**Ultra-low heavy-duty AGV platform: product brief**

**Who needs it and why**
- Heavy engineering plants move moulds, machine frames and steelwork between halls. Forklifts can't carry these loads, and cranes stop at the hall's end.
- They need a low, flat, self-propelled platform. A crane sets the load on it and takes it off.
- We build to order, about 12 a year. Hall layouts differ, so changes between orders must stay cheap. The plant's own fitters maintain it.

**Load and size**
- Payload 20 t, centred, on four or more feet at least 250 mm square.
- Flat deck of at least 5.4 x 2.5 m, at most 550 mm above the floor, with nothing standing above it.
- At most 6.7 x 3.2 m overall.
- Empty mass at most 9 t, so that a 10 t hall crane can lift it.

**Driving**
- Forward, backward and sideways; turns on the spot within a 7.5 m circle.
- At least 0.3 m/s fully loaded.
- Two hours of driving on level floor between charges; recharged within five hours.
- Follows the magnetic tape already laid in the halls, and drives without floor marks elsewhere.

**Surroundings**
- Indoors, dusty, on level coated concrete that must not be marked.
- The floor may be 5 mm out of true between the vehicle's supports.
- At least 25 mm of ground clearance when loaded.

**Safety and service**
- ISO 3691-4 applies. People walk beside the vehicle.
- An emergency stop on each long side.
- No more than 60 V DC on board.
- Batteries, controls and steering gear can be reached without lifting the vehicle.

**Cost**
- A middle-priced product. Downtime hurts the customer more than a somewhat higher price.

---

## What 20 t under a low deck means

I allow 8 t for the empty vehicle, so 28 t reaches the floor. Movement in every direction calls for steerable supports near the corners. Four of them carry 28,000 × 9.81 / 4 = 69 kN each. The hard case is turning a support at rest under full load, because the tyres scrub.

## Getting sideways travel into 550 mm

| Option | Result |
|---|---|
| Four single steered wheels | 7 t each. A 280 x 180 mm polyurethane tread bears about 4.6 t, so the diameter grows to some 426 mm. With 220 mm of structure above, the deck is at 646 mm: too high. |
| Mecanum wheels | The load passes through small rollers, which is hard on a coated floor. |
| Four modules with two driven wheels each | 3.5 t a wheel. Unequal wheel speeds steer the module, so no steering motor is needed. **Chosen.** |

The heights add up as follows: wheel to 280 mm, turntable 296 to 326, slewing ring 323 to 393, suspension arm 391 to 431, 37 mm of travel, spring seat 468 to 488, and deck to 500.

## Turning the wheels at rest

A tread of width w, at lever L from the steering axis, needs a wheel torque of μNwr/(4L). With 34.3 kN, 180 mm, 140 mm radius and L = 300 mm, this is 505 N m at μ = 0.7 and 720 at μ = 1. At L = 200 mm it would reach 1,080 N m, above the drive's peak. The longer lever also makes room for both motors in line; their backs stand 20 mm apart.

| Axis | Needs | Has |
|---|---|---|
| Wheel, rolling at 3% resistance | 28,000 × 9.81 × 0.03 / 8 × 0.14 = 144 N m | 4.8 × 120 × 0.9 ≈ 515 N m rated |
| Wheel, steering at rest | 505 to 720 N m, and 144 for rolling: 649 to 864 N m, briefly | 1,030 N m peak; reducer rated 800, peak 1,600 |
| Parked heading | held by the wheels | brake 6 × 120 = 720 N m |

At 3,000 rpm and 120:1 the wheel makes 25 rpm, or 0.37 m/s. Two tapered roller bearings on a hollow spindle carry the wheel, so the reducer inside sees torque only. Its splined shaft floats in the hub cap.

## Keeping eight wheels on the floor

With rigid mounts, a 5 mm hollow could leave one diagonal pair of modules with nearly everything, or 7 t a wheel. Linked hydraulic cylinders would share the load, but bring seals and hoses. I use two mechanical joints:

- **Rocker.** Each wheel pair tilts 3 degrees each way on a 60 mm pin. Each pin end takes 34.3 kN at rest. Peak drive, 14.7 kN at the floor and 225 mm below the pin, adds 14.7 × 225 / 300 = 11 kN to one end. These 45 kN at a 36 mm lever give about 77 MPa of bending. The bronze bushes stand closer together, 229 mm apart, so one of them takes 34.3 + 14.7 × 225 / 229 = 49 kN, or 49,000 / (60 × 40) = 20 MPa.
- **Trailing arm.** Its hinge is 440 mm from the steering axis and its springs are at 910 mm. The wheels get about 16 mm each way. Coil springs carry the empty frame, and disc springs inside them take the payload in an estimated 8 mm.

All arms trail the same way, so the wheelbase stays constant under load. The price is that the frame shifts 8/440 × 411 ≈ 7 mm over braked wheels as the load comes on.

## A frame that is also the deck

A thick plate alone would be heavy and would sag. Two box girders and six cross beams, 388 mm deep, use the height beside the modules, with the 12 mm deck as their top flange. If all 20 t stood on a line across the middle, the moment would be 98.1 × 1.75 = 172 kN m. Ignoring the webs, the two 180 x 20 mm lower flanges at a 404 mm lever see 59 MPa.

Ribs stiffen the deck against single feet. Those beside the modules have arches, which let the hinge pins in and are the ribs' weakest place.

## Pieces for twelve vehicles a year

Castings would need patterns that 48 modules a year hardly repay, and each change would touch them. Cut and welded plate changes with a drawing.

| Pieces | Material | Process |
|---|---|---|
| Deck, ribs, webs, cross beams | S355 | laser cut, welded |
| Flanges, rim and skirt tubes | S355 | sawn |
| Arms, turntables, lugs, cheeks | S355, 30 to 40 mm | flame cut; seats and bores machined |
| Pivot pins | 42CrMo4 | turned, induction hardened, ground |
| Spindles, hub caps; wheel cores | 42CrMo4; C45 | turned |
| Treads | polyurethane rubber | cured on the core, turned |
| Corner guards, trays, control box | S235 | laser cut, bent or rolled |
| Floor sensor brackets | stainless 304, non-magnetic | laser cut, bent |
| Stop housings | PA12 | printed in nylon powder |

The deck is split into 3,000 x 1,400 mm quarters for a common laser bed. Arms and turntables are machined after welding, since the slewing ring needs flat seats. Motors, reducers, bearings, rings, drives, batteries and sensors are bought.

## Power, and cables through a turning joint

Four 51.2 V, 125 Ah packs hold 25.6 kWh and slide out of the rear end. Eight motors at 36 A draw 288 A through a 350 A main fuse. Each module has a two-axis drive on a cooling plate in the vehicle's side.

Motor cables cross the arm and coil about two turns down the ring's 262 mm bore. Steering 120 degrees each way winds the coil by a third of a turn. Two posts stop the turntable there.

Corner lasers navigate and slow the vehicle for obstacles; tape sensors read from 54 mm above the floor. Safety edges and stop buttons act through a two-channel relay.

## Building and reaching it

The girder webs slot into the cross beams, then flanges, sides and deck are welded on. Modules are built on the bench, raised into the frame on stands and hinged with one pin each. Electrics follow, then the packs, and last the hatches. A hatch over each module reaches the ring bolts and the steering switches' plugs; a larger one opens the controls.

## Check against the brief

| Target | Verdict |
|---|---|
| 20 t payload | Girders (59 MPa, yield 345), pins (77 MPa, yield about 650) and drives (864 N m, peak 1,030) hold by calculation; slewing ring rating and whole vehicle to be tested |
| 250 mm feet | To be tested. I estimate under 220 MPa in the ribs with the deck sharing the load; a rib alone would just reach yield at its arch. That sharing, and a foot over a module hatch, where the 12 mm deck spans 660 mm between ribs, must be worked out before release; if either fails, ribs or deck get thicker there |
| Deck size and height | Met: 6.0 x 2.8 m at 500 mm, nothing above |
| Overall size | Met: 6.06 x 2.86 m over the safety edges |
| 9 t empty | 8 t by estimate; weigh the first unit |
| Every direction, 7.5 m circle | Met: modules steer 120 degrees each way; 6.6 m circle |
| 0.3 m/s | Met: 0.37 m/s |
| Two hours | Met on level floor: 25.6 kWh gives 2.1 h even at 12 kW, and rolling takes about 4 kW with losses |
| Recharge in 5 h | Met with a 120 A charger, which is not part of the vehicle: 500 Ah / 120 A = 4.2 h |
| 60 V | Met in charging: 58.4 V at its end. Not shown for braking with full packs: the peak has to be worked out, and braking resistors added if it passes 60 V |
| Tape and free routes | Sensors fitted; to be tested |
| Floor 5 mm out, unmarked | To be tested: I estimate that 7 mm of upward travel remains under load, and scrubbing treads may mark the coating |
| 25 mm clearance | Met, wheels aside: about 40 mm loaded, 30 with one end on its bump stops |
| Dust | To be tested; slewing rings, hubs and control box are sealed |
| Stop on each long side | Met: two buttons on each side, never more than 2.7 m away along it. With a single one near its front end, the right side would leave 5.6 m to walk from the rear |
| Service without lifting | Met for batteries, controls and slewing ring bolts; missed for the heading encoders, steering switches, floor sensors and the field boxes at both ends, which come out from below. Worn treads and the wheel motors need the vehicle lifted too. Encoders, switches and field boxes must come out upward through larger or added hatches, the first two fastened from above and with an opening in the arm that lets the encoder's pinion through, and floor sensors on slides under the skirt; the deck's strength under the feet then has to be worked out again. The motors also steer the modules: does the buyer accept lifting for them? |
| ISO 3691-4 | Missed so far: slowing for people rests on scanners without a safety rating |

The last line holds the main risk. At peak torque the loaded vehicle brakes at 8 × 1,030 / 0.14 / 28,000 = 2.1 m/s², so it needs 33 mm from full speed, plus 18 mm for each 50 ms of reaction. The safety edge stands out only 55 mm and can't crush fully. The scanners must slow the vehicle first, and they are not safety-rated. Safety-rated ones, low enough to see a person lying down and acting through the two-channel relay, must replace them, and the skirt's top, now 190 mm above the floor, must come down all round to clear their view; the speed left at contact has to be worked out from the edge's crush and the reaction time, and the corner guards may have to grow. Cost is not worked out here, so a middle price stays open until the bought parts and the welding are quoted.

## Not yet fit to walk beside

The model that follows has none of these changes yet; all of them must be made before its release.

design.py (build123d, millimetres) builds the pieces and their assembly, and ends with product, the parts list, where each made piece names the folder of its shop programs. Its other words: bodies: what moves as one, the first standing still; joins: how the copies of a body hold; joints: a tree, each at 0 in the pose drawn; stops: copies that meet at the end of a range; couples: gears, screws, belts and cables; rolls: how it runs on the floor; springs: their two ends; cables: drawn only; order: each copy with the way it comes from, and how far; show: about six seconds of the product at work; along: threaded on before the wire is fixed; carries: the load of its use; yearly: how many are made in a year; spec: the ratings, loads, sizes and flows of such a product; drives: what moves each axis; tools: tool points with their payload. Part 1 of 4:

FILE: design.py
"""Ultra-low heavy-duty AGV: a 20 t platform on four differential steering modules."""

from functools import cache
from math import acos, asin, atan2, cos, degrees, pi, radians, sin, sqrt, tan

from build123d import *


# ---- Body
LENGTH, WIDTH, HEIGHT = 6000, 2800, 500
PAYLOAD_KG, EMPTY_KG = 20000, 8000
PLATE, DECK_R, OVERHANG = 12, 115, 25
UNDER = HEIGHT - PLATE
RIM_X, RIM_Y = LENGTH / 2 - OVERHANG, WIDTH / 2 - OVERHANG
RIM_H, SKIRT_H, SKIRT_LOW = 130, 90, 100
TUBE_W, TUBE_WALL, TUBE_R = 60, 5, 8  # hollow sections that form rim and skirt, their insides
RIM_Z, SKIRT_Z = UNDER - RIM_H / 2, SKIRT_LOW + SKIRT_H / 2
WEB_LOW, WEB_HIGH, RECESS = SKIRT_LOW + SKIRT_H, UNDER - RIM_H, 35
WEB_H, WEB_Z = WEB_HIGH - WEB_LOW, (WEB_HIGH + WEB_LOW) / 2
WEB_X, WEB_Y = RIM_X - RECESS, RIM_Y - RECESS
CORNER, CORNER_R = 145, DECK_R - OVERHANG
SIDE_END, END_END = RIM_X - CORNER, RIM_Y - CORNER
WALL_INSET = CORNER - RECESS - PLATE
WALL_W = WALL_INSET * sqrt(2)
BEAD_LEG, BEAD_L, BEAD_PITCH = 7, 100, 200  # stitch welds along the skirt
SLOT_PLAY, JAW_PLAY = 1, 2  # in laser-cut and in flame-cut slots
TAP_DRILL = {3: 2.5, 4: 3.3, 5: 4.2, 6: 5, 8: 6.8, 10: 8.5, 12: 10.2, 16: 14, 18: 17, 36: 32}
CLEAR = {3: 3.4, 4: 4.5, 5: 5.5, 6: 6.6, 8: 9, 10: 11, 12: 13.5, 16: 17.5, 36: 38}

# ---- Hatches
MODULE_X, MODULE_Y = 1750, 775
HATCH, HATCH_GAP, HATCH_R, HATCH_INSET, HATCH_EYE = 360, 1.5, 6, 16, 12
BIG_HATCH, BIG_HATCH_Y = (1060, 720), 840
LEDGE_IN, BIG_LEDGE_IN, LEDGE_OUT = 20, 32, 35
HATCH_BEAM_H, HATCH_RIB_PITCH, HATCH_RIB_GAP = 120, 210, 3
HATCH_SCREWS = [(i * (HATCH / 2 - HATCH_INSET), j * (HATCH / 2 - HATCH_INSET)) for i in (-1, 1) for j in (-1, 1)]
BIG_HATCH_SCREWS = [(i * (BIG_HATCH[0] / 2 - HATCH_INSET), j * (BIG_HATCH[1] / 2 - HATCH_INSET)) for i in (-1, 1) for j in (-1, 1)]
SINK_D = 18.2  # takes ISO 10642 M8

# ---- Corner scanners, in the frame of the corner wall: x along it, y outward
GUARD_T, LIP_T, TRAY_TOP, TRAY_H, TRAY_FLOOR, TRAY_SCREW_X = 6, 3, 238, 30, 12, 45
HOOD_Z, HOOD_W, HOOD_D, HOOD_LIP, HOOD_EYE = 328, 250, 70, 24, 14
BOW_W, BOW_D, TRAY_Z = 190, 62, TRAY_TOP - TRAY_FLOOR
ROOF_Z, ROOF_W, ROOF_D = 285, 136, 135
FACET_Z, FACET = 194, 45
LIDAR_W, LIDAR_H, LIDAR_HEAD_D, LIDAR_HEAD_H, LIDAR_Z = 50, 34, 42, 48, 307
SCANNER_W, SCANNER_BASE, SCANNER_H, SCANNER_Y = 70, 28, 44, 75
SCANNER_SCREW_X, LEAD_HOLE, LEAD_Z, LEAD_SOCKET = 17, 20, 220, (12, 10)  # M12 sockets; their plugs pass the bushed holes

# ---- Fittings on the sides
EDGE_H, EDGE_OUT, EDGE_SPLIT, EDGE_END, EDGE_JOINT = 35, 55, 50, 2710, 2
SIDE_EDGE, END_EDGE, EDGE_LEG = EDGE_END - EDGE_SPLIT / 2, 2 * (END_END - EDGE_JOINT), 70
CORNER_SCREW_ANGLES = (22.5, 45, 67.5)
RAIL_T, RAIL_NECK, RAIL_HEAD, RAIL_STEP, RAIL_PITCH, EDGE_BASE = 10, 16, 22, 4, 780, 10
RAIL_SCREWS = [(k - 1.5) * RAIL_PITCH for k in range(4)]
EDGE_LEAD = 30  # from the centre of the corner bend
HOIST_X, HOIST_Z, HOIST_D, HOIST_BASE, HOIST_OUT = 1090, 320, 70, 18, 62  # for the empty vehicle, on a spreader wider than the deck
HOIST_THREAD, BLOCK_T, BLOCK_H, BLOCK_EDGE = 36, 40, 110, 60
LINK_BAR, LINK_W, LINK_L, EYE_D, EYE_W = 18, 86, 122, 26, 26
STOP_X, STOP_Z, STOP_PLATE, STOP_WELL, STOP_FLOOR, STOP_DEPTH, STOP_T = 2640, 272, 122, 94, 76, 30, 4
STOP_SCREWS = [(i * 54, j * 54) for i in (-1, 1) for j in (-1, 1)]
BUTTON_HOLE, BUTTON_NECK = 22.5, 22  # IEC 60947-5-1
LAMP_Y, LAMP_Z, LAMP_L, LAMP_W, LAMP_BASE, LAMP_H = 1170, 416, 92, 56, 7, 46
LAMP_SCREWS = [(-26, 0), (26, 0)]  # under the lens

# ---- Operator panel on the far side
PANEL_X, PANEL, PANEL_T, PANEL_WINDOW = 290, (560, 150), 4, (520, 120)
PANEL_SCREWS = [(i * 270, j * 55) for i in (-1, 1) for j in (-1, 1)]
SCREEN_X, SCREEN, SCREEN_CUT, SCREEN_EAR, SCREEN_SUPPLY_Y = 140, (146, 104), (120, 92), 67, -30
SOCKET_X, SOCKET_CUT, SOCKET_EAR = -90, 52, 36
KEY_AT, RESET_AT, ANTENNA_AT = (-150, 28), (-150, -28), (238, 0)
BACK_OFF_AT, RELEASE_AT, PANEL_STOP_AT = (-190, 28), (-190, -28), (-234, 0)
BUTTONS_AT = [KEY_AT, RESET_AT, ANTENNA_AT, BACK_OFF_AT, RELEASE_AT, PANEL_STOP_AT]

# ---- Frame: two box girders, six cross beams
BEAM_T, BEAM_H, BEAM_Z = 20, UNDER - SKIRT_LOW, (UNDER + SKIRT_LOW) / 2
WELL = 600  # from a steering axis to the cross beam on either side of it
BAY = 2 * WELL
INNER_X, NEAR_X, FAR_X = WELL + BEAM_T / 2, MODULE_X - WELL - BEAM_T / 2, MODULE_X + WELL + BEAM_T / 2
GIRDER_Y, GIRDER_W, GIRDER_FLANGE, FLANGE_W = 205, 150, 180, 100
GIRDER_END, FLANGE_LOW = RIM_X - TUBE_W, SKIRT_LOW - BEAM_T
WEB_LINES = (GIRDER_Y - (GIRDER_W - PLATE) / 2, GIRDER_Y + (GIRDER_W - PLATE) / 2)
FLANGE_FROM, FLANGE_TO = GIRDER_Y + GIRDER_FLANGE / 2, RIM_Y - TUBE_W
FLANGE_XS = (INNER_X, NEAR_X - (FLANGE_W - BEAM_T) / 2, FAR_X + (FLANGE_W - BEAM_T) / 2)
ENTRY_X, MID_X, END_X, SLEEVE_D, SLEEVE_WALL, SLEEVE_L, SLEEVE_Z, HIGH_SLEEVE_Z = 250, 825, 2590, 140, 5, 170, 270, 370
SLEEVES = [(ENTRY_X, SLEEVE_Z), (MID_X, HIGH_SLEEVE_Z), (END_X, HIGH_SLEEVE_Z)]
HARNESS_HOLE, WINDOW, WINDOW_Z, GROMMET_WALL = 130, (210, 40), 450, 3
RIB_H, RIB_END, RIB_SNIPE, LONG_RIB_Y, SHORT_RIB_Y = 90, 70, 130, 330, 175
ARCH_R, ARCH_GAP = 120, 3  # in the long ribs, over a hinge pin's way in
MID_BAY, END_BAY = NEAR_X - INNER_X - BEAM_T, GIRDER_END - FAR_X - BEAM_T / 2
BEARER_L, MOUNT_X, MOUNT_Y = 2 * INNER_X - FLANGE_W, 405, 220

# ---- Wheel unit; the stations S_ run outward from the steering axis
WHEEL_D, WHEEL_W, WHEEL_Y, CORE_D = 280, 180, 300, 240
AXLE_Z, S_CAP = WHEEL_D / 2, WHEEL_Y + WHEEL_W / 2
KEY_GROOVE_Z, KEY_GROOVE_W, KEY_GROOVE_D = 25, 18, 236  # two grooves in the core key the tread
BEARING_BORE, BEARING_D, BEARING_W, CUP_W = 158.75, 205.58, 23.8, 18  # inch series L432349 / L432310
BEARING_SPAN, SHOULDER_D = 100, 196
BEARING_GAP, S_INNER, S_OUTER = BEARING_SPAN - 2 * BEARING_W, WHEEL_Y - BEARING_SPAN / 2, WHEEL_Y + BEARING_SPAN / 2
S_PLATE, PLATE_T, PLATE_L, PLATE_H = 180, 25, 350, 180
S_SPINDLE, SPIGOT_D, SPIGOT_L, SPINDLE_FLANGE, SPINDLE_FLANGE_T = S_PLATE + PLATE_T, 150, 12, 184, 22
SEAL_BORE, SEAL_D, SEAL_W, SEAL_LEAD, S_SEAL = 180, 210, 15, 173, 230  # DIN 3760 seal and its lead-in
NUT_THREAD, NUT_FACE, NUT_D, NUT_W, SPINDLE_PITCH, SPINDLE_RELIEF = 150, 170, 180, 24, 2, 6  # KML 30 nut
WASHER_T, TAB_W, TAB_R, TAB_WAY, TAB_FLOOR = 2, 16, 70, 18, 69.5  # MBL 30 tab washer and its keyway
S_TIP, SPINDLE_PCD, SPINDLE_BOLTS, SPINDLE_THREAD, NOSE_BORE = S_OUTER + WASHER_T + NUT_W + 1, 166, 8, 18, 115
REDUCER_D, REDUCER_BODY, REDUCER_FLANGE_T, REDUCER_PILOT, REDUCER_L, RATIO = 142, 140, 15, 90, 170, 120
SPLINE_TEETH, SPLINE_BORE, SPLINE_D, SPLINE_W = 8, 42, 48, 8  # ISO 14
SPLINE_PLAY, FLANK_PLAY = 0.4, 0.1  # the shaft floats in the hub cap
S_MOTOR, HUB_SCREW_Z = S_PLATE - REDUCER_FLANGE_T, 11
MOTOR_SQUARE, MOTOR_PILOT, MOTOR_PCD, MOTOR_SHAFT, MOTOR_FLANGE_T = 130, 110, 145, 22, 12  # 130 frame servo flange
STATOR_L, BRAKE_L, FEEDBACK_L, POWER_PLUG, SIGNAL_PLUG, PLUG_TOP = 95, 35, 25, 80, 112, 88
CAP_D, CAP_T, CAP_SPIGOT, CAP_BOSS_D, CAP_BOSS_L, CAP_PCD, CAP_BOLTS = 238, 12, 11, 70, 45, 222, 8
COVER_D, COVER_T, CORD, CORD_BORE, CORD_GROOVE = 62, 7, 3.5, 200, 4.7  # ISO 3601 O-ring
SLIP, SPIGOT_PLAY, CUP_PRESS, LEAD_IN = 0.04, 0.12, 0.09, 1
CUP_SEAT, JOURNAL = BEARING_D - CUP_PRESS, BEARING_BORE - SLIP  # both ground

# ---- Rocker, steering and suspension
PIN_D, PIN_PLAY, PIN_Z, PIN_TAIL, PIN_HEAD, BUSH_D, BUSH_FLANGE, BUSH_FLANGE_T = 60, 0.25, 225, 3, 20, 75, 90, 7.5
BUSH_L, BUSH_SEAT = 40, BUSH_D - CUP_PRESS
FORK_IN, FORK_T, LUG_T, END_PLAY, BOSS_R = 135, 30, 40, 0.7, 60
FORK_OUT, LUG_OUT = FORK_IN + FORK_T, FORK_IN - BUSH_FLANGE_T - END_PLAY
KEEPER, KEEPER_T, KEEPER_EDGE, KEEPER_SCREWS = (96, 32), 8, 20, [(-32, -38), (32, -38)]
ROCK, PAD_FROM, PAD_TO, CHEEK_TOP, CHEEK_HOOK, CHEEK_BOLT_Z, YOKE_W = 3, 110, 150, 58, 40, 65, 270
TABLE_LOW, TABLE_T, TABLE_D, TABLE_RECESS, TABLE_BOSS, TABLE_WAY = 296, 30, 470, 3, 346, (120, 240)
RING_D, RING_BORE, RING_RACE, RING_H, RING_STEP, RING_PCDS, RING_BOLTS = 448, 262, 355, 70, 10, (298, 412), 16
RING_LOW, INNER_RING_D, BOLT_BORE, BOLT_SINK = TABLE_LOW + TABLE_T - TABLE_RECESS, RING_RACE - 2, 26, 17
MODULE, RING_TEETH, PINION_TEETH, BACKLASH = 5, 93, 18, 0.3
PINION_X, PINION_W, PINION_HUB, PINION_HUB_H, PINION_Z = -MODULE * (RING_TEETH + PINION_TEETH) / 2, 15, 26, 13, 350
STEER, DOG_W, DOG_R, POST_R, POST_D, POST_LOW, SWITCH_ANGLE = 120, 40, 285, 270, 50, 301, 117
POST_ANGLE = STEER + degrees(asin((DOG_W + POST_D) / 2 / POST_R))
ARM_T, ARM_RECESS, ARM_WAY, ARM_BACK, ARM_TIP, TONGUE = 40, 2, 240, 365, 595, (30, 80)
ARM_LOW = RING_LOW + RING_H - ARM_RECESS
ARM_TOP, HINGE_X, HINGE_Z = ARM_LOW + ARM_T, -440, ARM_LOW + ARM_T / 2
POST_L = ARM_LOW - POST_LOW
ARM_STATIONS = [(-ARM_BACK, 150), (-295, 310), (325, 310), (385, 225), (ARM_TIP - TONGUE[0], 225)]
ARM_RIB_X, ARM_RIB_Y, ARM_RIB_L, ARM_RIB_H, ARM_RIB_T, ARM_RIB_END = 15, 285, 570, 60, 30, 20
ARM_CLAMPS = [(x, j * y) for x, y in ((-230, 190), (250, 190)) for j in (-1, 1)]
KNUCKLE_L, KNUCKLE_H, HINGE_LUG_DROP = 170, 90, 200
ENCODER_D, ENCODER_L, ENCODER_PILOT, ENCODER_PCD, ENCODER_SHAFT, ENCODER_FLAT = 58, 62, 36, 48, 10, 4.5  # 58 mm clamping flange
ENCODER_PLATE, ENCODER_PLATE_T, ENCODER_SCREW_Y, ENCODER_THREAD, ENCODER_WAY = (70, 140), 6, 58, 14, (92, 66)
LANES = (-40, 0, 40, 51, 64, 78)  # over the arm: sensor hub, heading encoder, then feedback and power of each motor
CLAMP_AT, CLAMP, CLAMP_SINK, CLAMP_THREAD, CLAMP_SCREWS = (-200, 60), (16, 86, 30), 6, 9, [(0, -35), (0, 35)]
FEEDBACK_D, POWER_D, FEEDBACK_R, POWER_R, COIL_PITCH, COIL_TURNS = 8, 12, 83, 95, 40, (1.75, 2.25)  # the motors' cables coil in the ring's bore
COIL_CLAMP_R, COIL_CLAMP, COIL_SCREWS, COIL_THREAD = 90, (54, 16, 18), [(-20, 0), (20, 0)], 10
COIL_LOW = TABLE_LOW + TABLE_T + COIL_CLAMP[2] / 2
SENSOR_HUB_R, SENSOR_HUB_ANGLE, SENSOR_HUB, SENSOR_HUB_SCREWS = 182, 225, (28, 84, 16), [(0, -37), (0, 37)]
SENSOR_PORTS, SENSOR_PORT_D = (-26, -9, 9, 26), 12
SWITCH_D, SWITCH_L, SWITCH_TAIL, SWITCH_GAP, SWITCH_NUT = 18, 80, 15, 4, 4  # IEC 60947-5-2
SWITCH_Z = TABLE_LOW + TABLE_T + SWITCH_GAP
SPRING_X, SPRING_Y, SPRING_D, SPRING_WIRE, SPRING_COILS, SPRING_L, SPRING_FREE = 470, 130, 110, 15, 6, 190, 224
SEAT_Z, SEAT_L, SEAT_W, GUSSET_H, GUIDE_D, GUIDE_H, GUIDE_BORE = UNDER - BEAM_T, 210, 470, 190, 76, 33, 40
CUP_D, CUP_WALL, CUP_LOW = 140, 8, SEAT_Z - SPRING_L
DISCS, DISC_D, DISC_BORE, BUFFER_L = 28, 71, 36, SPRING_L - GUIDE_H  # DIN 2093 A 71: they take the payload in 8 mm of the wheels' 16
STACK_PIN_D, STACK_PIN_L, STACK_THREAD = 35, BUFFER_L + 8, 22
STROKE = SEAT_Z - ARM_TOP
SWING = degrees(asin(STROKE / (ARM_TIP - HINGE_X)))
LIMITER, LIMITER_LOW, LIMITER_BOLT_Z, LIMITER_BOLT_Y, SIDE_PLAY = (180, 180), 270, 310, 45, 1

# ---- Electrics
PACK, PACK_YS, PACK_PLAY, PACK_R = (400, 140, 530), (502, 962), 2, 10  # width, height and depth; the packs slide out of the rear end
PACK_WINDOW, PACK_FRONT, PACK_FRONT_T, PACK_HANDLE = (PACK[0] + 2 * PACK_PLAY, PACK[1] + 2 * PACK_PLAY), (450, 150), 3, (10, 110, 28)
PACK_SCREWS, PACK_HANDLE_X = [(i * 213, j * 55) for i in (-1, 1) for j in (-1, 1)], 170
PACK_PLUG, PACK_PLUG_Z, PACK_SOCKET, PACK_SOCKET_EAR, PACK_TERMINALS = (90, 30, 20), 260, (130, 50, 38), 75, (54, 32, 10)
CONTACT_D, CONTACT_L, CONTACTS = 12, 18, [(-28, 0), (28, 0)]
PACK_FUNNEL, PACK_SOCKET_SET = 3, 2  # the socket's lead-in, and how far it can be set up or down
PACK_TRAY_L, PACK_TRAY_T, PACK_TRAY_R, PACK_LIP = WEB_X - PLATE - FAR_X - BEAM_T / 2, 6, 9, 50
DRIVE, DRIVE_PITCH, DRIVE_WINDOW, COOLER, COOLER_T = (170, 120, 80), 176, (360, 128), (410, 150), 10  # two drives hang in each window of the far side
DRIVE_SCREWS, COOLER_SCREWS = ([(i * x, j * y) for i in (-1, 1) for j in (-1, 1)] for x, y in ((70, 45), (193, 55)))
DRIVE_PORTS = [((18 * (k - 4), 25 * (-1) ** k), d) for k, d in enumerate((12, 12, 12, 20, 12, 20, 12, 20, 20))]  # the six lanes, then bus, plus and minus
FLANGE_T, PORT_L = 6, 14
COLUMNS, ROWS, ENTRY_HOLE = (-36, -12, 12, 36), (240, 264, 288, 312), 17
ENTRY_Z, ENTRY_PLATE, ENTRY_CUT, ENTRY_T, ENTRY_SCREW_X = sum(ROWS) / 4, (140, 116), 100, 12, 62
BOX, BOX_T, LID_T, MOUNT_D, MOUNT_H = (880, 560, 220), 4, 2, 40, 30
BOX_RIM, BOX_MOUTH, GASKET_T, GASKET_SQUEEZED = (920, 600), (860, 540), 5, 3.5
BOX_LOW = SKIRT_LOW + MOUNT_H
BOX_FLOOR, BOX_TOP = BOX_LOW + BOX_T, BOX_LOW + BOX[2]
BOX_MOUNTS = [(i * MOUNT_X, j * MOUNT_Y) for i in (-1, 1) for j in (-1, 1)]
LID_SCREWS = [(i * (BOX_RIM[0] - 18) / 4, j * (BOX_RIM[1] - 18) / 4) for i in range(-2, 3) for j in range(-2, 3) if 2 in (abs(i), abs(j))]
FOOT_T, FOOT_L, STUD_H = 5, 16, 12
GEAR = {  # on the floor of the control box: middle, then length, width and height
    "Return bar": ((0, -205), (680, 44, 40)),
    "Pack bar": ((0, -145), (680, 44, 40)),
    "Fuse bar": ((0, -85), (680, 44, 40)),
    "Terminal strip": ((0, -25), (680, 44, 40)),
    "Navigation computer": ((-300, 70), (170, 110, 55)),
    "Converter": ((110, 205), (160, 100, 45)),
    "Precharge unit": ((360, 50), (70, 50, 40)),
    "Main fuse": ((80, 20), (98, 38, 40)),
    "Charge fuse": ((240, 20), (98, 38, 40)),
    "Control fuse": ((60, 100), (30, 30, 30)),
}
CONTACTORS, CONTACTOR_D, CONTACTOR_H, CONTACTOR_STUD = [(288, 150), (160, 70), (370, 115)], 66, 60, 14  # two for the drives, one for charging
DIN_AT, DIN_L, DIN_W, DIN_H = (-190, 200), 390, 35, 7.5  # EN 60715
DIN_GEAR = {"PLC": (-295, (140, 100, 75)), "Safety relay": (-195, (45, 100, 110)), "Ethernet switch": (-140, (50, 100, 90)), "Access point": (-85, (45, 100, 100)), "Release relay": (-37, (45, 100, 70))}
BOARD_AT, BOARD, BOARD_T, STANDOFF_H = (-75, 70), (170, 90), 1.6, 10
BOARD_SCREWS = [(i * (BOARD[0] / 2 - 5), j * (BOARD[1] / 2 - 5)) for i in (-1, 0, 1) for j in (-1, 1)]
CHANNEL_XS, SUPPLY_X, CONTROL_X, TERMINAL_Y = [21 * (k - 2.5) for k in range(6)], -68, -56, 34
FIELD_BOX, FIELD_Z, FIELD_SCREW_Y, FIELD_PORTS = (170, 64, 60), 155, 97, (20, 42, 64)
FIELD_ROWS = (FIELD_Z - 12, FIELD_Z + 12)
TAPE, TAPE_X, TAPE_SCREW, TAPE_SEAT, TAG = (190, 50, 25), 2700, 82, 16, (190, 80, 25)
HAT_L, HAT_W, HAT_FLOOR, HAT_H, HAT_T, HAT_BOLT, HAT_WINDOW = 330, 90, 230, 30, 4, 148, (140, 60)


# ---- Helpers for sketches, holes and places

LOW = (Align.CENTER, Align.CENTER, Align.MIN)
HIGH = (Align.CENTER, Align.CENTER, Align.MAX)


def polar(radius, angle):
    return radius * cos(radians(angle)), radius * sin(radians(angle))


def bolt_circle(diameter, count, start=0):
    return [polar(diameter / 2, start + 360 * k / count) for k in range(count)]


def mirrored(half):
    """A closed outline from its half at +x."""
    return [*half, *[(-x, y) for x, y in reversed(half) if x]]


def outline(points, plane=Plane.XY, radius=0):
    with BuildSketch(plane) as sketch:
        with BuildLine():
            if radius:
                FilletPolyline(*points, radius=radius, close=True)
            else:
                Polyline(*points, close=True)
        make_face()
    return sketch.sketch


def turned(points):
    """Adds a body of revolution about Z through (diameter, z) points."""
    revolve(outline([(d / 2, z) for d, z in points], Plane.XZ), axis=Axis.Z)


def ring(outer, inner, z0, z1, edge=0):
    """The (diameter, z) points of a ring whose four edges are chamfered."""
    if not edge:
        return [(inner, z0), (outer, z0), (outer, z1), (inner, z1)]
    c = 2 * edge
    return [(inner + c, z0), (outer - c, z0), (outer, z0 + edge), (outer, z1 - edge), (outer - c, z1), (inner + c, z1), (inner, z1 - edge), (inner, z0 + edge)]


def holes(points, diameter, plane=Plane.XY, depth=None):
    """Through holes along the plane's normal, or as deep as given below the plane."""
    with Locations(plane), Locations(*points):
        if depth:
            Cylinder(diameter / 2, depth, align=HIGH, mode=Mode.SUBTRACT)
        else:
            Hole(diameter / 2)


def tapped(points, size, depth, plane):
    """Blind threads below the plane, with the deeper tap drill and its point."""
    drill = TAP_DRILL[size]
    drilled, tip = drilled_depth(size, depth), drill / 2 / tan(radians(70))
    holes(points, size, plane, depth)
    holes(points, drill, plane, drilled)
    with Locations(plane.offset(-drilled)), Locations(*points):
        Cone(0, drill / 2, tip, align=HIGH, mode=Mode.SUBTRACT)


def drilled_depth(size, depth):
    return depth + round(2.5 * (size - TAP_DRILL[size]))


def bore(diameter, half):
    """A seat through a plate of thickness 2 x half, with a lead-in at each mouth."""
    r, c = diameter / 2, LEAD_IN
    revolve(outline([(0, -half), (r + c, -half), (r, c - half), (r, half - c), (r + c, half), (0, half)], Plane.XZ), axis=Axis.Z, mode=Mode.SUBTRACT)


def gear_outline(teeth):
    """Involute teeth, 20 degrees, the first on +x."""
    pitch = MODULE * teeth / 2
    base, tip, root = pitch * cos(radians(20)), pitch + MODULE, pitch - 1.25 * MODULE
    involute = lambda r: degrees(tan(acos(base / r)) - acos(base / r))
    half = lambda r: degrees((pi * MODULE - BACKLASH) / 4 / pitch) + involute(pitch) - involute(max(r, base))
    start, step = max(base, root), 360 / teeth
    flank = (start, (start + tip) / 2, tip) if root > base else (start, (start + pitch) / 2, pitch, (pitch + tip) / 2, tip)
    foot = half(root) + (0 if root > base else degrees(0.18 * MODULE / root))
    with BuildLine() as tooth:
        for side in (-1, 1):
            for i in range(0, len(flank) - 1, 2):
                ThreePointArc(*[polar(r, side * half(r)) for r in flank[i : i + 3]])
            if root < base:
                Polyline(polar(base, side * half(base)), polar(root + 0.5 * MODULE, side * half(base)), polar(root, side * foot))
        Line(polar(tip, -half(tip)), polar(tip, half(tip)))
        Line(polar(root, foot), polar(root, step - foot))
    return Face(Wire([edge.rotate(Axis.Z, k * step) for k in range(teeth) for edge in tooth.edges()]))


def at(origin, x=(1, 0, 0), y=(0, 1, 0)):
    """The place whose own x and y point the given ways."""
    return Location(Plane(origin, x_dir=x, z_dir=Vector(x).cross(Vector(y))))


def spot(place, *xyz):
    return [round(v, 3) for v in (place * Pos(*xyz)).position]


def way(place, *xyz):
    return [round(v, 6) for v in (place * Pos(*xyz)).position - place.position]


FLIP = Rot(180, 0, 0)


# ---- Deck and hatches


@cache
def make_deck_plate(big_hatch=False):  # a quarter of the deck: four are butt welded, since the laser takes 3000 x 1500
    with BuildPart() as part:
        with BuildSketch() as sketch:
            Rectangle(LENGTH / 2, WIDTH / 2, align=Align.MIN)
            fillet(sketch.vertices().sort_by_distance((LENGTH, WIDTH, 0))[0], DECK_R)
            with Locations((MODULE_X, MODULE_Y)):
                RectangleRounded(HATCH + 2 * HATCH_GAP, HATCH + 2 * HATCH_GAP, HATCH_R + HATCH_GAP, mode=Mode.SUBTRACT)
            if big_hatch:
                with Locations((0, BIG_HATCH_Y)):
                    RectangleRounded(BIG_HATCH[0] + 2 * HATCH_GAP, BIG_HATCH[1] + 2 * HATCH_GAP, HATCH_R + HATCH_GAP, mode=Mode.SUBTRACT)
        extrude(amount=PLATE / 2, both=True)
    return part.part


@cache
def make_hatch(big=False):
    size, screws = (BIG_HATCH, BIG_HATCH_SCREWS) if big else ((HATCH, HATCH), HATCH_SCREWS)
    with BuildPart() as part:
        with BuildSketch():
            RectangleRounded(*size, HATCH_R)
        extrude(amount=PLATE / 2, both=True)
        with Locations(Plane.XY.offset(PLATE / 2)), Locations(*screws):
            CounterSinkHole(CLEAR[8] / 2, SINK_D / 2, counter_sink_angle=90)
        holes([(0, 0)], HATCH_EYE)  # thread for a lifting eye, closed by a flush plug
    return part.part


@cache
def make_ledge(big=False):
    """The big one reaches from one inner beam to the other."""
    size, screws, inside = (BIG_HATCH, BIG_HATCH_SCREWS, BIG_LEDGE_IN) if big else ((HATCH, HATCH), HATCH_SCREWS, LEDGE_IN)
    with BuildPart() as part:
        with BuildSketch():
            RectangleRounded(BAY if big else size[0] + 2 * LEDGE_OUT, size[1] + 2 * LEDGE_OUT, PLATE)
            RectangleRounded(size[0] - 2 * inside, size[1] - 2 * inside, LEDGE_IN, mode=Mode.SUBTRACT)
        extrude(amount=PLATE / 2, both=True)
        holes(screws, 8)
    return part.part


@cache
def make_rib(length):
    """Hangs from y = 0; its ends are sniped to let cables by."""
    end = length / 2
    with BuildPart() as part:
        extrude(outline(mirrored([(end, 0), (end, -RIB_END), (end - RIB_SNIPE, -RIB_END), (end - RIB_SNIPE - RIB_H, -RIB_H)])), PLATE / 2, both=True)
    return part.part


@cache
def make_long_rib():
    """Hangs from y = 0, and meets both cross beams at its full depth; an arch near each end lets a hinge pin by."""
    crown = HINGE_Z + PIN_D / 2 + ARCH_GAP - UNDER
    with BuildPart() as part:
        with BuildSketch():
            Rectangle(BAY, RIB_H, align=(Align.CENTER, Align.MAX))
            with Locations(*[(i * HINGE_X, crown - ARCH_R) for i in (-1, 1)]):
                Circle(ARCH_R, mode=Mode.SUBTRACT)
        extrude(amount=PLATE / 2, both=True)
    return part.part


@cache
def make_hatch_beam():
    """Hangs from y = 0, and carries a long edge of the control hatch's opening."""
    with BuildPart() as part:
        Box(BAY, HATCH_BEAM_H, PLATE, align=(Align.CENTER, Align.MAX, Align.CENTER))
    return part.part


@cache
def make_hatch_rib():
    """Hangs from y = 0, at its full depth up to the ledge; its chamfers lead the hatch in."""
    end = BIG_HATCH[1] / 2 - BIG_LEDGE_IN - HATCH_RIB_GAP
    with BuildPart() as part:
        extrude(outline(mirrored([(end, 0), (end, 2 * PLATE - RIB_H), (end - 2 * PLATE, -RIB_H)])), PLATE / 2, both=True)
    return part.part


# ---- Sides, ends and corners


def hollow_section(length, height):
    """Along x; its outer wall faces +y."""
    with BuildSketch(Plane.YZ) as sketch:
        RectangleRounded(TUBE_W, height, TUBE_R)
        RectangleRounded(TUBE_W - 2 * TUBE_WALL, height - 2 * TUBE_WALL, TUBE_R - TUBE_WALL, mode=Mode.SUBTRACT)
    extrude(sketch.sketch, length / 2, both=True)


TUBE_FACE = Plane((0, TUBE_W / 2, 0), x_dir=(1, 0, 0), z_dir=(0, 1, 0))
LAMP_LEADS = [(i * LAMP_Y, RIM_Z - LAMP_Z) for i in (-1, 1)]
LAMP_THREADS = [(x + u, y + v) for x, y in LAMP_LEADS for u, v in LAMP_SCREWS]
SIDE_RAIL_SCREWS = [i * (EDGE_END - SIDE_EDGE / 2) + x for i in (-1, 1) for x in RAIL_SCREWS]


@cache
def make_rim_tube(end=False):
    with BuildPart() as part:
        hollow_section(2 * (END_END if end else SIDE_END), RIM_H)
        if end:  # the lamps' threads, and the way for their leads
            holes(LAMP_THREADS, 4, TUBE_FACE, TUBE_W / 2)
            holes(LAMP_LEADS, LEAD_HOLE, TUBE_FACE)
    return part.part


@cache
def make_skirt_tube(end=False):
    with BuildPart() as part:
        hollow_section(2 * (END_END if end else SIDE_END), SKIRT_H)
        holes([(x, 0) for x in (RAIL_SCREWS if end else SIDE_RAIL_SCREWS)], 5, TUBE_FACE, TUBE_W / 2)
    return part.part


def web_openings(kind):
    """Middle, window, corner radius, screws and thread for each unit that a side web carries."""
    stop = (STOP_X, STOP_Z - WEB_Z), (STOP_WELL + 2 * STOP_T,) * 2, 2 * STOP_T, STOP_SCREWS, 4
    panel = (PANEL_X, 0), PANEL_WINDOW, PLATE, PANEL_SCREWS, 5
    front, rear = (((x, 0), DRIVE_WINDOW, PLATE, COOLER_SCREWS, 6) for x in (END_X, MID_X))
    return {"stop": [stop], "panel": [panel, front], "drives": [stop, rear]}[kind]


def web_threads(kind):
    return [([(x + u, y + v) for u, v in points], size) for (x, y), _, _, points, size in web_openings(kind)]


@cache
def make_side_web(kind):  # half a side, from the middle to the corner
    with BuildPart() as part:
        with BuildSketch():
            Rectangle(SIDE_END, WEB_H, align=(Align.MIN, Align.CENTER))
            with Locations((HOIST_X, HOIST_Z - WEB_Z)):
                Circle(CLEAR[HOIST_THREAD] / 2, mode=Mode.SUBTRACT)
            for middle, window, radius, _, _ in web_openings(kind):
                with Locations(middle):
                    RectangleRounded(*window, radius, mode=Mode.SUBTRACT)
        extrude(amount=PLATE / 2, both=True)
        for points, size in web_threads(kind):
            holes(points, size)
    return part.part


PACK_MIDDLES = [j * y for j in (-1, 1) for y in PACK_YS]
PACK_THREADS = [(y + u, v) for y in PACK_MIDDLES for u, v in PACK_SCREWS]


@cache
def make_end_web(rear=False):
    with BuildPart() as part:
        with BuildSketch():
            Rectangle(2 * END_END, WEB_H)
            if rear:
                with Locations(*[(y, 0) for y in PACK_MIDDLES]):
                    RectangleRounded(*PACK_WINDOW, PACK_TRAY_R, mode=Mode.SUBTRACT)
        extrude(amount=PLATE / 2, both=True)
        if rear:
            holes(PACK_THREADS, 6)
    return part.part


@cache
def make_stitch_weld():
    """Along x, in the corner between the web (y = 0) and the skirt (z = 0)."""
    with BuildPart() as part:
        with BuildSketch():
            SlotOverall(BEAD_L, 2 * BEAD_LEG)
            split(bisect_by=Plane.XZ, keep=Keep.BOTTOM)
        revolve(axis=Axis.X, revolution_arc=90)
    return part.part


@cache
def make_corner_weld():
    """Upright; fills the V between a web's end (x = 0) and the end of the corner wall."""
    with BuildPart() as part:
        with BuildSketch():
            with BuildLine():
                Polyline(polar(PLATE, 90), (0, 0), polar(PLATE, 45))
                CenterArc((0, 0), PLATE, 45, 45)
            make_face()
        extrude(amount=WEB_H / 2, both=True)
    return part.part


LEAD_FACE = Plane((-EDGE_LEAD, CORNER_R, 0), z_dir=(0, 1, 0))


@cache
def make_corner_bend(skirt=False):
    """About the centre of its bend, from the end (+x) round to the side (+y)."""
    leg, inner = CORNER - CORNER_R, CORNER_R - TUBE_WALL
    with BuildPart() as part:
        with BuildSketch():
            with BuildLine():
                for r in (CORNER_R, inner):
                    Line((r, -leg), (r, 0))
                    CenterArc((0, 0), r, 0, 90)
                    Line((0, r), (-leg, r))
                Line((inner, -leg), (CORNER_R, -leg))
                Line((-leg, inner), (-leg, CORNER_R))
            make_face()
        extrude(amount=(SKIRT_H if skirt else RIM_H) / 2, both=True)
        if skirt:
            for angle in CORNER_SCREW_ANGLES:
                holes([(0, 0)], 5, radial(CORNER_R, angle), 2 * TUBE_WALL)
            holes([(0, 0)], LEAD_HOLE, LEAD_FACE, 2 * TUBE_WALL)  # the safety edge's lead
    return part.part


def radial(radius, angle):
    return Plane((*polar(radius, angle), 0), x_dir=(0, 0, 1), z_dir=(*polar(1, angle), 0))


@cache
def make_corner_shelf():
    leg, inner, back = CORNER - CORNER_R, CORNER_R - TUBE_WALL, CORNER_R - TUBE_W
    with BuildPart() as part:
        with BuildSketch():
            with BuildLine():
                Polyline((0, inner), (-leg, inner), (-leg, back), (back, -leg), (inner, -leg), (inner, 0))
                CenterArc((0, 0), inner, 0, 90)
            make_face()
        extrude(amount=GUARD_T / 2, both=True)
    return part.part


def wall_holes(lidar):
    tray = [(i * TRAY_SCREW_X, (TRAY_Z if lidar else FACET_Z) + TRAY_FLOOR / 2 - WEB_Z) for i in (-1, 1)]
    return tray, [(i * SCANNER_SCREW_X, LIDAR_Z - WEB_Z) for i in (-1, 1) if lidar]


@cache
def make_corner_wall(lidar=False):
    tray, scanner = wall_holes(lidar)
    with BuildPart() as part:
        Box(WALL_W, WEB_H, PLATE)
        holes([(0, (LIDAR_Z if lidar else LEAD_Z) - WEB_Z)], LEAD_HOLE)
        holes(tray, CLEAR[6])
        if lidar:
            holes(scanner, CLEAR[4])
    return part.part


def bow(width, depth):
    """Radius and half angle of the bow that is this wide on the wall's line and stands this far out."""
    radius = round((width**2 / 4 + depth**2) / (2 * depth))
    return radius, degrees(acos(1 - depth / radius))


def bow_plate(width, depth):
    """What lies between the wall and the inside of a bow."""
    radius, angle = bow(width, depth)
    with BuildSketch() as sketch:
        with Locations((0, depth - radius)):
            Circle(radius - LIP_T)
        Rectangle(width, depth, align=(Align.CENTER, Align.MIN), mode=Mode.INTERSECT)
    return sketch.sketch


@cache
def make_bow(hood=False):
    """The rolled lip of the lidar's hood, or that of the guard under it."""
    width, depth, height = (HOOD_W, HOOD_D, HOOD_LIP) if hood else (BOW_W, BOW_D, TRAY_H)
    radius, angle = bow(width, depth)
    with BuildPart() as part:
        with BuildSketch(Pos(0, depth - radius) * Plane.XY):
            with BuildLine():
                for r in (radius, radius - LIP_T):
                    CenterArc((0, 0), r, 90 - angle, 2 * angle)
                for a in (90 - angle, 90 + angle):
                    Line(polar(radius, a), polar(radius - LIP_T, a))
            make_face()
        extrude(amount=height)
        if hood:  # the window on the lidar's status lamp
            holes([(0, 0)], HOOD_EYE, HOOD_FRONT, 2 * LIP_T)
    return part.part


HOOD_FRONT = Plane((0, HOOD_D, (HOOD_LIP - LIP_T) / 2), z_dir=(0, 1, 0))
WALL_FACE = Plane((0, 0, TRAY_FLOOR / 2), x_dir=(1, 0, 0), z_dir=(0, -1, 0))
TRAY_THREAD = 12


@cache
def make_hood_plate():
    with BuildPart() as part:
        extrude(bow_plate(HOOD_W, HOOD_D), LIP_T)
    return part.part


@cache
def make_lidar_floor():
    with BuildPart() as part:
        extrude(bow_plate(BOW_W, BOW_D), TRAY_FLOOR)
        tapped([(i * TRAY_SCREW_X, 0) for i in (-1, 1)], 6, TRAY_THREAD, WALL_FACE)
    return part.part


@cache
def make_scanner_roof():
    with BuildPart() as part:
        with BuildSketch():
            Rectangle(ROOF_W, ROOF_D - ROOF_W / 2, align=(Align.CENTER, Align.MIN))
            with Locations((0, ROOF_D - ROOF_W / 2)):
                Circle(ROOF_W / 2)
            split(bisect_by=Plane.XZ, keep=Keep.BOTTOM)
        extrude(amount=GUARD_T)
    return part.part


def facets(inset):
    """The faceted tray's line from the wall round to the wall, this far inside its outer face."""
    x, y, cut = ROOF_W / 2 - inset, ROOF_D - inset, FACET - inset * (2 - sqrt(2))
    return mirrored([(x, 0), (x, y - cut), (x - cut, y)])


@cache
def make_scanner_band():
    with BuildPart() as part:
        with BuildSketch():
            with BuildLine():
                FilletPolyline(*facets(0), radius=2 * LIP_T)
                FilletPolyline(*facets(LIP_T), radius=LIP_T)
                for k in (0, -1):
                    Line(facets(0)[k], facets(LIP_T)[k])
            make_face()
        extrude(amount=TRAY_H)
    return part.part


@cache
def make_scanner_floor():
    with BuildPart() as part:
        extrude(outline(facets(LIP_T), radius=LIP_T), TRAY_FLOOR, dir=(0, 0, 1))
        tapped([(i * TRAY_SCREW_X, 0) for i in (-1, 1)], 6, TRAY_THREAD, WALL_FACE)
        holes([(i * SCANNER_SCREW_X, SCANNER_Y) for i in (-1, 1)], CLEAR[4])
    return part.part


BLOCK_REACH, BLOCK_TOP = NEAR_X - BEAM_T / 2 - HOIST_X, WEB_HIGH - HOIST_Z - 2


@cache
def make_lifting_block():
    """Ties the hoist ring's thread to the side and to a cross beam."""
    with BuildPart() as part:
        extrude(outline([(-BLOCK_EDGE, BLOCK_TOP - BLOCK_H), (BLOCK_REACH, BLOCK_TOP - BLOCK_H), (BLOCK_REACH, BLOCK_TOP), (-BLOCK_EDGE, BLOCK_TOP)]), BLOCK_T / 2, both=True)
        holes([(0, 0)], HOIST_THREAD)
    return part.part


@cache
def make_stop_housing():
    """Its flange lies on z = 0, the well is behind it."""
    with BuildPart() as part:
        with BuildSketch():
            RectangleRounded(STOP_PLATE, STOP_PLATE, STOP_T)
        extrude(amount=STOP_T)
        for grow, top, floor, mode in ((STOP_T - 0.5, 0, -STOP_DEPTH, Mode.ADD), (0, STOP_T, STOP_T - STOP_DEPTH, Mode.SUBTRACT)):
            for size, z in ((STOP_WELL, top), (STOP_FLOOR, floor)):
                with BuildSketch(Plane.XY.offset(z)):
                    RectangleRounded(size + 2 * grow, size + 2 * grow, STOP_T + grow)
            loft(mode=mode)
        holes([(0, 0)], BUTTON_HOLE)
        holes(STOP_SCREWS, CLEAR[4])
    return part.part


SCREEN_SCREWS = [(SCREEN_X + i * SCREEN_EAR, 0) for i in (-1, 1)]
SOCKET_SCREWS = [(SOCKET_X, j * SOCKET_EAR) for j in (-1, 1)]


@cache
def make_operator_panel():
    with BuildPart() as part:
        with BuildSketch():
            RectangleRounded(*PANEL, 2 * PANEL_T)
            with Locations((SCREEN_X, 0)):
                RectangleRounded(*SCREEN_CUT, 1, mode=Mode.SUBTRACT)
        extrude(amount=PANEL_T / 2, both=True)
        holes([(0, 0), *BUTTONS_AT], BUTTON_HOLE)
        holes([(SOCKET_X, 0)], SOCKET_CUT)
        holes(PANEL_SCREWS, CLEAR[5])
        holes(SCREEN_SCREWS + SOCKET_SCREWS, 4)
    return part.part


# ---- Inner frame

PACK_SOCKET_THREADS = [(y + i * PACK_SOCKET_EAR, PACK_PLUG_Z - BEAM_Z) for y in PACK_MIDDLES for i in (-1, 1)]
FIELD_THREADS = [(i * FIELD_SCREW_Y, FIELD_Z - BEAM_Z) for i in (-1, 1)]
LIMITER_THREADS = [(i * MODULE_Y + j * LIMITER_BOLT_Y, LIMITER_BOLT_Z - BEAM_Z) for i in (-1, 1) for j in (-1, 1)]


@cache
def make_cross_beam(kind):
    """The "inner", "hinge" or "spring" beam: full width, slotted from above for the girder webs, with a tongue between rim and skirt."""
    top, tongue, end = BEAM_H / 2, WEB_Y - PLATE, RIM_Y - TUBE_W
    with BuildPart() as part:
        with BuildSketch():
            Rectangle(2 * end, BEAM_H)
            with Locations((0, WEB_Z - BEAM_Z)):
                Rectangle(2 * tongue, WEB_H)
            with Locations(*[(i * y, top / 2) for i in (-1, 1) for y in WEB_LINES]):
                Rectangle(PLATE + SLOT_PLAY, top, mode=Mode.SUBTRACT)
            with Locations((0, SLEEVE_Z - BEAM_Z)):
                Circle(HARNESS_HOLE / 2, mode=Mode.SUBTRACT)
            if kind == "hinge":
                with Locations(*[(i * MODULE_Y, WINDOW_Z - BEAM_Z) for i in (-1, 1)]):
                    SlotOverall(*WINDOW, mode=Mode.SUBTRACT)
        extrude(amount=BEAM_T / 2, both=True)
        if kind != "inner":
            holes(FIELD_THREADS, 6)
        if kind == "spring":
            holes(PACK_SOCKET_THREADS, 6)
            holes(LIMITER_THREADS, 16)
    return part.part


@cache
def make_girder_web():
    """From the middle to one end, slotted from below for the cross beams."""
    with BuildPart() as part:
        with BuildSketch():
            Rectangle(GIRDER_END, BEAM_H, align=(Align.MIN, Align.CENTER))
            with Locations((0, WEB_Z - BEAM_Z)):
                Rectangle(WEB_X - PLATE, WEB_H, align=(Align.MIN, Align.CENTER))
            with Locations(*[(x, -BEAM_H / 4) for x in (INNER_X, NEAR_X, FAR_X)]):
                Rectangle(BEAM_T + SLOT_PLAY, BEAM_H / 2, mode=Mode.SUBTRACT)
        extrude(amount=PLATE / 2, both=True)
        holes([(x, z + SLOT_PLAY / 2 - BEAM_Z) for x, z in SLEEVES], SLEEVE_D + SLOT_PLAY)  # each sleeve rests on the floor of its hole
    return part.part


GIRDER_THREADS = [(i * TAPE_X, HAT_BOLT - GIRDER_Y) for i in (-1, 1)]
BEARER_THREADS = [(i * x, 0) for i in (-1, 1) for x in (HAT_BOLT, MOUNT_X)]


@cache
def make_girder_flange():
    with BuildPart() as part:
        Box(2 * GIRDER_END, GIRDER_FLANGE, BEAM_T)
        holes(GIRDER_THREADS, 8)
    return part.part


@cache
def make_beam_flange():
    with BuildPart() as part:
        Box(FLANGE_W, FLANGE_TO - FLANGE_FROM, BEAM_T)
    return part.part


@cache
def make_bearer():
    with BuildPart() as part:
        Box(BEARER_L, FLANGE_W, BEAM_T)
        holes(BEARER_THREADS, 8)
    return part.part


@cache
def make_sleeve():
    with BuildPart() as part:
        turned(ring(SLEEVE_D, SLEEVE_D - 2 * SLEEVE_WALL, -SLEEVE_L / 2, SLEEVE_L / 2))
    return part.part


@cache
def make_hinge_lug():
    """About the hinge pin, with the cross beam at -x and the deck at +y."""
    back, top, front = -WELL - HINGE_X, UNDER - HINGE_Z, BOSS_R + 3
    with BuildPart() as part:
        extrude(outline([(back, top), (back, -HINGE_LUG_DROP), (back + FORK_T, -HINGE_LUG_DROP), (front, -front), (front, top)]), FORK_T / 2, both=True)
        bore(PIN_D, FORK_T / 2)
        holes(KEEPER_SCREWS, 8)
    return part.part


@cache
def make_spring_seat():
    with BuildPart() as part:
        Box(SEAT_L, SEAT_W, BEAM_T)
        holes([(SPRING_X - WELL + SEAT_L / 2, j * SPRING_Y) for j in (-1, 1)], GUIDE_BORE + 2)  # the stack pins rise into them
    return part.part


@cache
def make_seat_gusset():
    with BuildPart() as part:
        extrude(outline([(0, 0), (-SEAT_L, 0), (-SEAT_L, -2 * BEAM_T), (-2 * BEAM_T, -GUSSET_H), (0, -GUSSET_H)]), BEAM_T / 2, both=True)
    return part.part


GUIDE_PROFILE = [(GUIDE_BORE + 4, 0), (GUIDE_D - 3, 0), (GUIDE_D, 3), (GUIDE_D, GUIDE_H - 5), (GUIDE_D - 10, GUIDE_H), (GUIDE_BORE, GUIDE_H), (GUIDE_BORE, 4)]  # the large chamfer takes the weld


@cache
def make_spring_guide():
    with BuildPart() as part:
        turned(GUIDE_PROFILE)
    return part.part


# ---- Suspension

SENSOR_HUB_PLACE = Rot(Z=SENSOR_HUB_ANGLE) * Pos(SENSOR_HUB_R, 0)
CLAMP_THREADS = [(CLAMP_AT[0] + x, CLAMP_AT[1] + y) for x, y in CLAMP_SCREWS]
SENSOR_HUB_THREADS = [tuple(spot(SENSOR_HUB_PLACE, *p)[:2]) for p in SENSOR_HUB_SCREWS]
POSTS = [polar(POST_R, j * POST_ANGLE) for j in (-1, 1)]
SWITCHES = [polar(POST_R, a) for a in (0, -SWITCH_ANGLE, SWITCH_ANGLE)]
CUPS = [(SPRING_X, j * SPRING_Y) for j in (-1, 1)]
INNER_BOLTS, OUTER_BOLTS = bolt_circle(RING_PCDS[0], RING_BOLTS, 180 / RING_BOLTS), bolt_circle(RING_PCDS[1], RING_BOLTS)
KEY_HOLES = bolt_circle(RING_PCDS[1], 2, 135)  # under the hatch's corners: steering brings each outer bolt under one of them
ENCODER_PLATE_SCREWS = [(0, j * ENCODER_SCREW_Y) for j in (-1, 1)]
ENCODER_SCREWS = bolt_circle(ENCODER_PCD, 3)
PILOT_PLAY = 0.2


@cache
def make_arm():
    """The module's top plate, about the steering axis, underside on z = 0."""
    half = [*ARM_STATIONS, (ARM_TIP - TONGUE[0], TONGUE[1] / 2), (ARM_TIP, TONGUE[1] / 2)]
    with BuildPart() as part:
        with BuildSketch() as sketch:
            add(outline([*[(x, -y) for x, y in half], *reversed(half)]))
            fillet([v for v in sketch.vertices() if -ARM_BACK + 1 < v.X < ARM_TIP - 1 and abs(v.Y) > TONGUE[1]], ARM_T)
        extrude(amount=ARM_T)
        holes([(0, 0)], ARM_WAY)
        Cylinder((INNER_RING_D + PILOT_PLAY) / 2, ARM_RECESS, align=LOW, mode=Mode.SUBTRACT)
        with Locations(Plane.XY.offset(ARM_T)), Locations(*INNER_BOLTS):
            CounterBoreHole(CLEAR[16] / 2, BOLT_BORE / 2, BOLT_SINK)
        holes(CUPS, CUP_D - 2 * CUP_WALL)
        with BuildSketch(), Locations((PINION_X - (ENCODER_WAY[0] - ENCODER_WAY[1]) / 2, 0)):  # lets the encoder out downward, with its socket
            SlotOverall(*ENCODER_WAY)
        extrude(amount=ARM_T, mode=Mode.SUBTRACT)
        holes(SWITCHES, SWITCH_D)
        holes(KEY_HOLES, BOLT_BORE)
        holes(ARM_CLAMPS, CLEAR[8])  # hold it on the mill
        tapped(CLAMP_THREADS, 5, CLAMP_THREAD, Plane.XY.offset(ARM_T))
        tapped(SENSOR_HUB_THREADS, 4, CLAMP_THREAD + 2, Plane.XY.offset(ARM_T))
        tapped([(PINION_X + x, y) for x, y in ENCODER_PLATE_SCREWS], 6, ENCODER_THREAD, Plane(FLIP))
    return part.part


@cache
def make_arm_rib():
    """Hangs from y = 0; a pair of them keeps the ring's seat flat."""
    end = ARM_RIB_L / 2
    with BuildPart() as part:
        extrude(outline(mirrored([(end, 0), (end, -ARM_RIB_END), (end - ARM_RIB_H, -ARM_RIB_H)])), ARM_RIB_T / 2, both=True)
    return part.part

@cache
def make_knuckle():
    """About the hinge pin; its jaws take the arm."""
    with BuildPart() as part:
        with BuildSketch():
            Circle(BOSS_R)
            Rectangle(KNUCKLE_L, KNUCKLE_H, align=(Align.MIN, Align.CENTER))
            with Locations((-ARM_BACK - HINGE_X, 0)):
                Rectangle(KNUCKLE_L, ARM_T + JAW_PLAY, align=(Align.MIN, Align.CENTER), mode=Mode.SUBTRACT)
        extrude(amount=LUG_T / 2, both=True)
        bore(BUSH_SEAT, LUG_T / 2)
    return part.part


@cache
def make_spring_cup():
    with BuildPart() as part:
        turned(ring(CUP_D, CUP_D - 2 * CUP_WALL, 0, ARM_LOW - CUP_LOW))
    return part.part


@cache
def make_cup_floor():
    with BuildPart() as part:
        Cylinder((CUP_D - CUP_WALL) / 2, PLATE, align=HIGH)
        holes([(0, 0)], CLEAR[12])
    return part.part


STACK_PIN_PROFILE = [(0, 0), (STACK_PIN_D - 2, 0), (STACK_PIN_D, 1), (STACK_PIN_D, STACK_PIN_L - 6), (STACK_PIN_D - 6, STACK_PIN_L), (0, STACK_PIN_L)]


@cache
def make_stack_pin():
    """Stands on the cup's floor and guides the disc springs."""
    with BuildPart() as part:
        turned(STACK_PIN_PROFILE)
        tapped([(0, 0)], 12, STACK_THREAD, Plane(FLIP))
    return part.part


@cache
def make_stop_post():
    with BuildPart() as part:
        Cylinder(POST_D / 2, POST_L, align=LOW)
    return part.part


@cache
def make_spring():  # the coils are drawn as a plain tube
    with BuildPart() as part:
        turned(ring(SPRING_D, SPRING_D - 2 * SPRING_WIRE, 0, SPRING_L))
    return part.part


LIMITER_HOLES = [(j * LIMITER_BOLT_Y, LIMITER_BOLT_Z - LIMITER_LOW) for j in (-1, 1)]


@cache
def make_limiter():
    """Its fork takes the arm's side forces; the floor of the fork ends the rebound."""
    x, floor, top = TONGUE[1] / 2 + SIDE_PLAY, ARM_LOW - STROKE - LIMITER_LOW, LIMITER[1]
    with BuildPart() as part:
        extrude(outline(mirrored([(LIMITER[0] / 2, 0), (LIMITER[0] / 2, top), (x + 5, top), (x, top - 10), (x, floor)])), PLATE_T / 2, both=True)
        holes(LIMITER_HOLES, CLEAR[16])
    return part.part


PIN_FROM, PIN_TO, PIN_SLOT = -FORK_OUT - PIN_TAIL, FORK_OUT + PIN_HEAD, KEEPER_T + 0.6
PIN_PROFILE = [(0, PIN_FROM), (PIN_D - PIN_PLAY - 3, PIN_FROM), (PIN_D - PIN_PLAY, PIN_FROM + 3), (PIN_D - PIN_PLAY, PIN_TO - 1.5), (PIN_D - PIN_PLAY - 3, PIN_TO), (0, PIN_TO)]


@cache
def make_pivot_pin():
    """Serves the rocker and the suspension hinge; the keeper lies in its slot."""
    with BuildPart() as part:
        turned(PIN_PROFILE)
        with Locations((0, -KEEPER_EDGE, FORK_OUT)):
            Box(PIN_D, PIN_D, PIN_SLOT, align=(Align.CENTER, Align.MAX, Align.MIN), mode=Mode.SUBTRACT)
    return part.part


@cache
def make_keeper():
    with BuildPart() as part:
        with BuildSketch():
            with Locations((0, -KEEPER_EDGE - KEEPER[1] / 2)):
                RectangleRounded(*KEEPER, 4)
        extrude(amount=KEEPER_T)
        holes(KEEPER_SCREWS, CLEAR[8])
    return part.part


# ---- Steering and rocker

TABLE_CLAMPS = [(i * 40, j * 145) for i in (-1, 1) for j in (-1, 1)]
COIL_THREADS = [(i * (COIL_CLAMP_R + x), y) for i in (-1, 1) for x, y in COIL_SCREWS]


@cache
def make_turntable():
    """Underside on z = 0; the dog at +x works the switches and meets the posts."""
    with BuildPart() as part:
        with BuildSketch():
            Circle(TABLE_D / 2)
            Rectangle(DOG_R, DOG_W, align=(Align.MIN, Align.CENTER))
            SlotOverall(TABLE_WAY[1], TABLE_WAY[0], rotation=90, mode=Mode.SUBTRACT)
        extrude(amount=TABLE_T)
        with BuildSketch(Plane.XY.offset(TABLE_T)):
            Circle((RING_D + PILOT_PLAY) / 2)
            Circle(TABLE_BOSS / 2, mode=Mode.SUBTRACT)
        extrude(amount=-TABLE_RECESS, mode=Mode.SUBTRACT)
        holes(OUTER_BOLTS, 16)
        holes(TABLE_CLAMPS, CLEAR[8])
        tapped(COIL_THREADS, 5, COIL_THREAD, Plane.XY.offset(TABLE_T))
    return part.part


@cache
def make_yoke_lug():
    """About the rocker pin, with the turntable at +y."""
    top, flank = TABLE_LOW - PIN_Z, polar(BOSS_R, -55)
    with BuildPart() as part:
        with BuildSketch():
            with BuildLine():
                Polyline(flank, (YOKE_W / 2, top - LUG_T), (YOKE_W / 2, top), (-YOKE_W / 2, top), (-YOKE_W / 2, top - LUG_T), (-flank[0], flank[1]))
                ThreePointArc((-flank[0], flank[1]), (0, -BOSS_R), flank)
            make_face()
        extrude(amount=LUG_T / 2, both=True)
        bore(BUSH_SEAT, LUG_T / 2)
    return part.part


CHEEK_LOW, CHEEK_SHOULDER, CHEEK_THREAD = AXLE_Z - PLATE_H / 2 - PIN_Z, AXLE_Z + PLATE_H / 2 - PIN_Z, 30
CHEEK_BOLTS, RELIEF_D = [AXLE_Z + j * CHEEK_BOLT_Z - PIN_Z for j in (-1, 1)], 20
CHEEK_ENDS = [Plane((i * S_PLATE, 0, 0), x_dir=(0, 1, 0), z_dir=(i, 0, 0)) for i in (-1, 1)]


def cheek_half(stock=0):
    """About the rocker pin. The pads meet the turntable at the end of the rock; the shoulders rest on the drive plates."""
    pad = lambda x: (x, (TABLE_LOW - PIN_Z - x * sin(radians(ROCK))) / cos(radians(ROCK)))
    end, shoulder = S_PLATE + stock, CHEEK_SHOULDER - stock
    return [(end, CHEEK_LOW), (end, shoulder), (S_SPINDLE, shoulder), (S_SPINDLE, CHEEK_HOOK), pad(PAD_TO), pad(PAD_FROM), (PAD_FROM - 15, CHEEK_TOP)]


@cache
def make_cheek():
    with BuildPart() as part:
        extrude(outline(mirrored(cheek_half())), FORK_T / 2, both=True)
        bore(PIN_D, FORK_T / 2)
        holes([(i * S_PLATE, CHEEK_SHOULDER) for i in (-1, 1)], RELIEF_D)
        holes(KEEPER_SCREWS, 8)
        for end in CHEEK_ENDS:
            tapped([(y, 0) for y in CHEEK_BOLTS], 16, CHEEK_THREAD, end)
    return part.part


@cache
def make_encoder_plate():
    with BuildPart() as part:
        with BuildSketch():
            RectangleRounded(*ENCODER_PLATE, 8)
            with Locations(*ENCODER_PLATE_SCREWS):  # slots set the backlash
                SlotOverall(CLEAR[6] + 3, CLEAR[6], mode=Mode.SUBTRACT)
        extrude(amount=ENCODER_PLATE_T)
        holes([(0, 0)], ENCODER_PILOT + PILOT_PLAY)
        holes(ENCODER_SCREWS, CLEAR[4])
    return part.part


SET_SCREW_Z = PINION_W + PINION_HUB_H / 2
SET_SCREW_FACE = Plane((-PINION_HUB / 2, 0, SET_SCREW_Z), z_dir=(-1, 0, 0))


@cache
def make_pinion():
    with BuildPart() as part:
        extrude(gear_outline(PINION_TEETH), PINION_W, dir=(0, 0, 1))
        Cylinder(PINION_HUB / 2, PINION_W + PINION_HUB_H, align=LOW)
        holes([(0, 0)], ENCODER_SHAFT)
        holes([(0, 0)], 4, SET_SCREW_FACE, PINION_HUB / 2)
    return part.part


# ---- Wheel unit

SPINDLE_HOLES, MOTOR_HOLES, CAP_HOLES = bolt_circle(SPINDLE_PCD, SPINDLE_BOLTS, 180 / SPINDLE_BOLTS), bolt_circle(MOTOR_PCD, 4, 45), bolt_circle(CAP_PCD, CAP_BOLTS)
PLATE_HOLES = [(i * (FORK_IN + FORK_T / 2), j * CHEEK_BOLT_Z) for i in (-1, 1) for j in (-1, 1)]


@cache
def make_drive_plate():
    with BuildPart() as part:
        Box(PLATE_L, PLATE_H, PLATE_T)
        bore(SPIGOT_D, PLATE_T / 2)
        holes(SPINDLE_HOLES, CLEAR[10])
        holes(PLATE_HOLES, CLEAR[16])
    return part.part
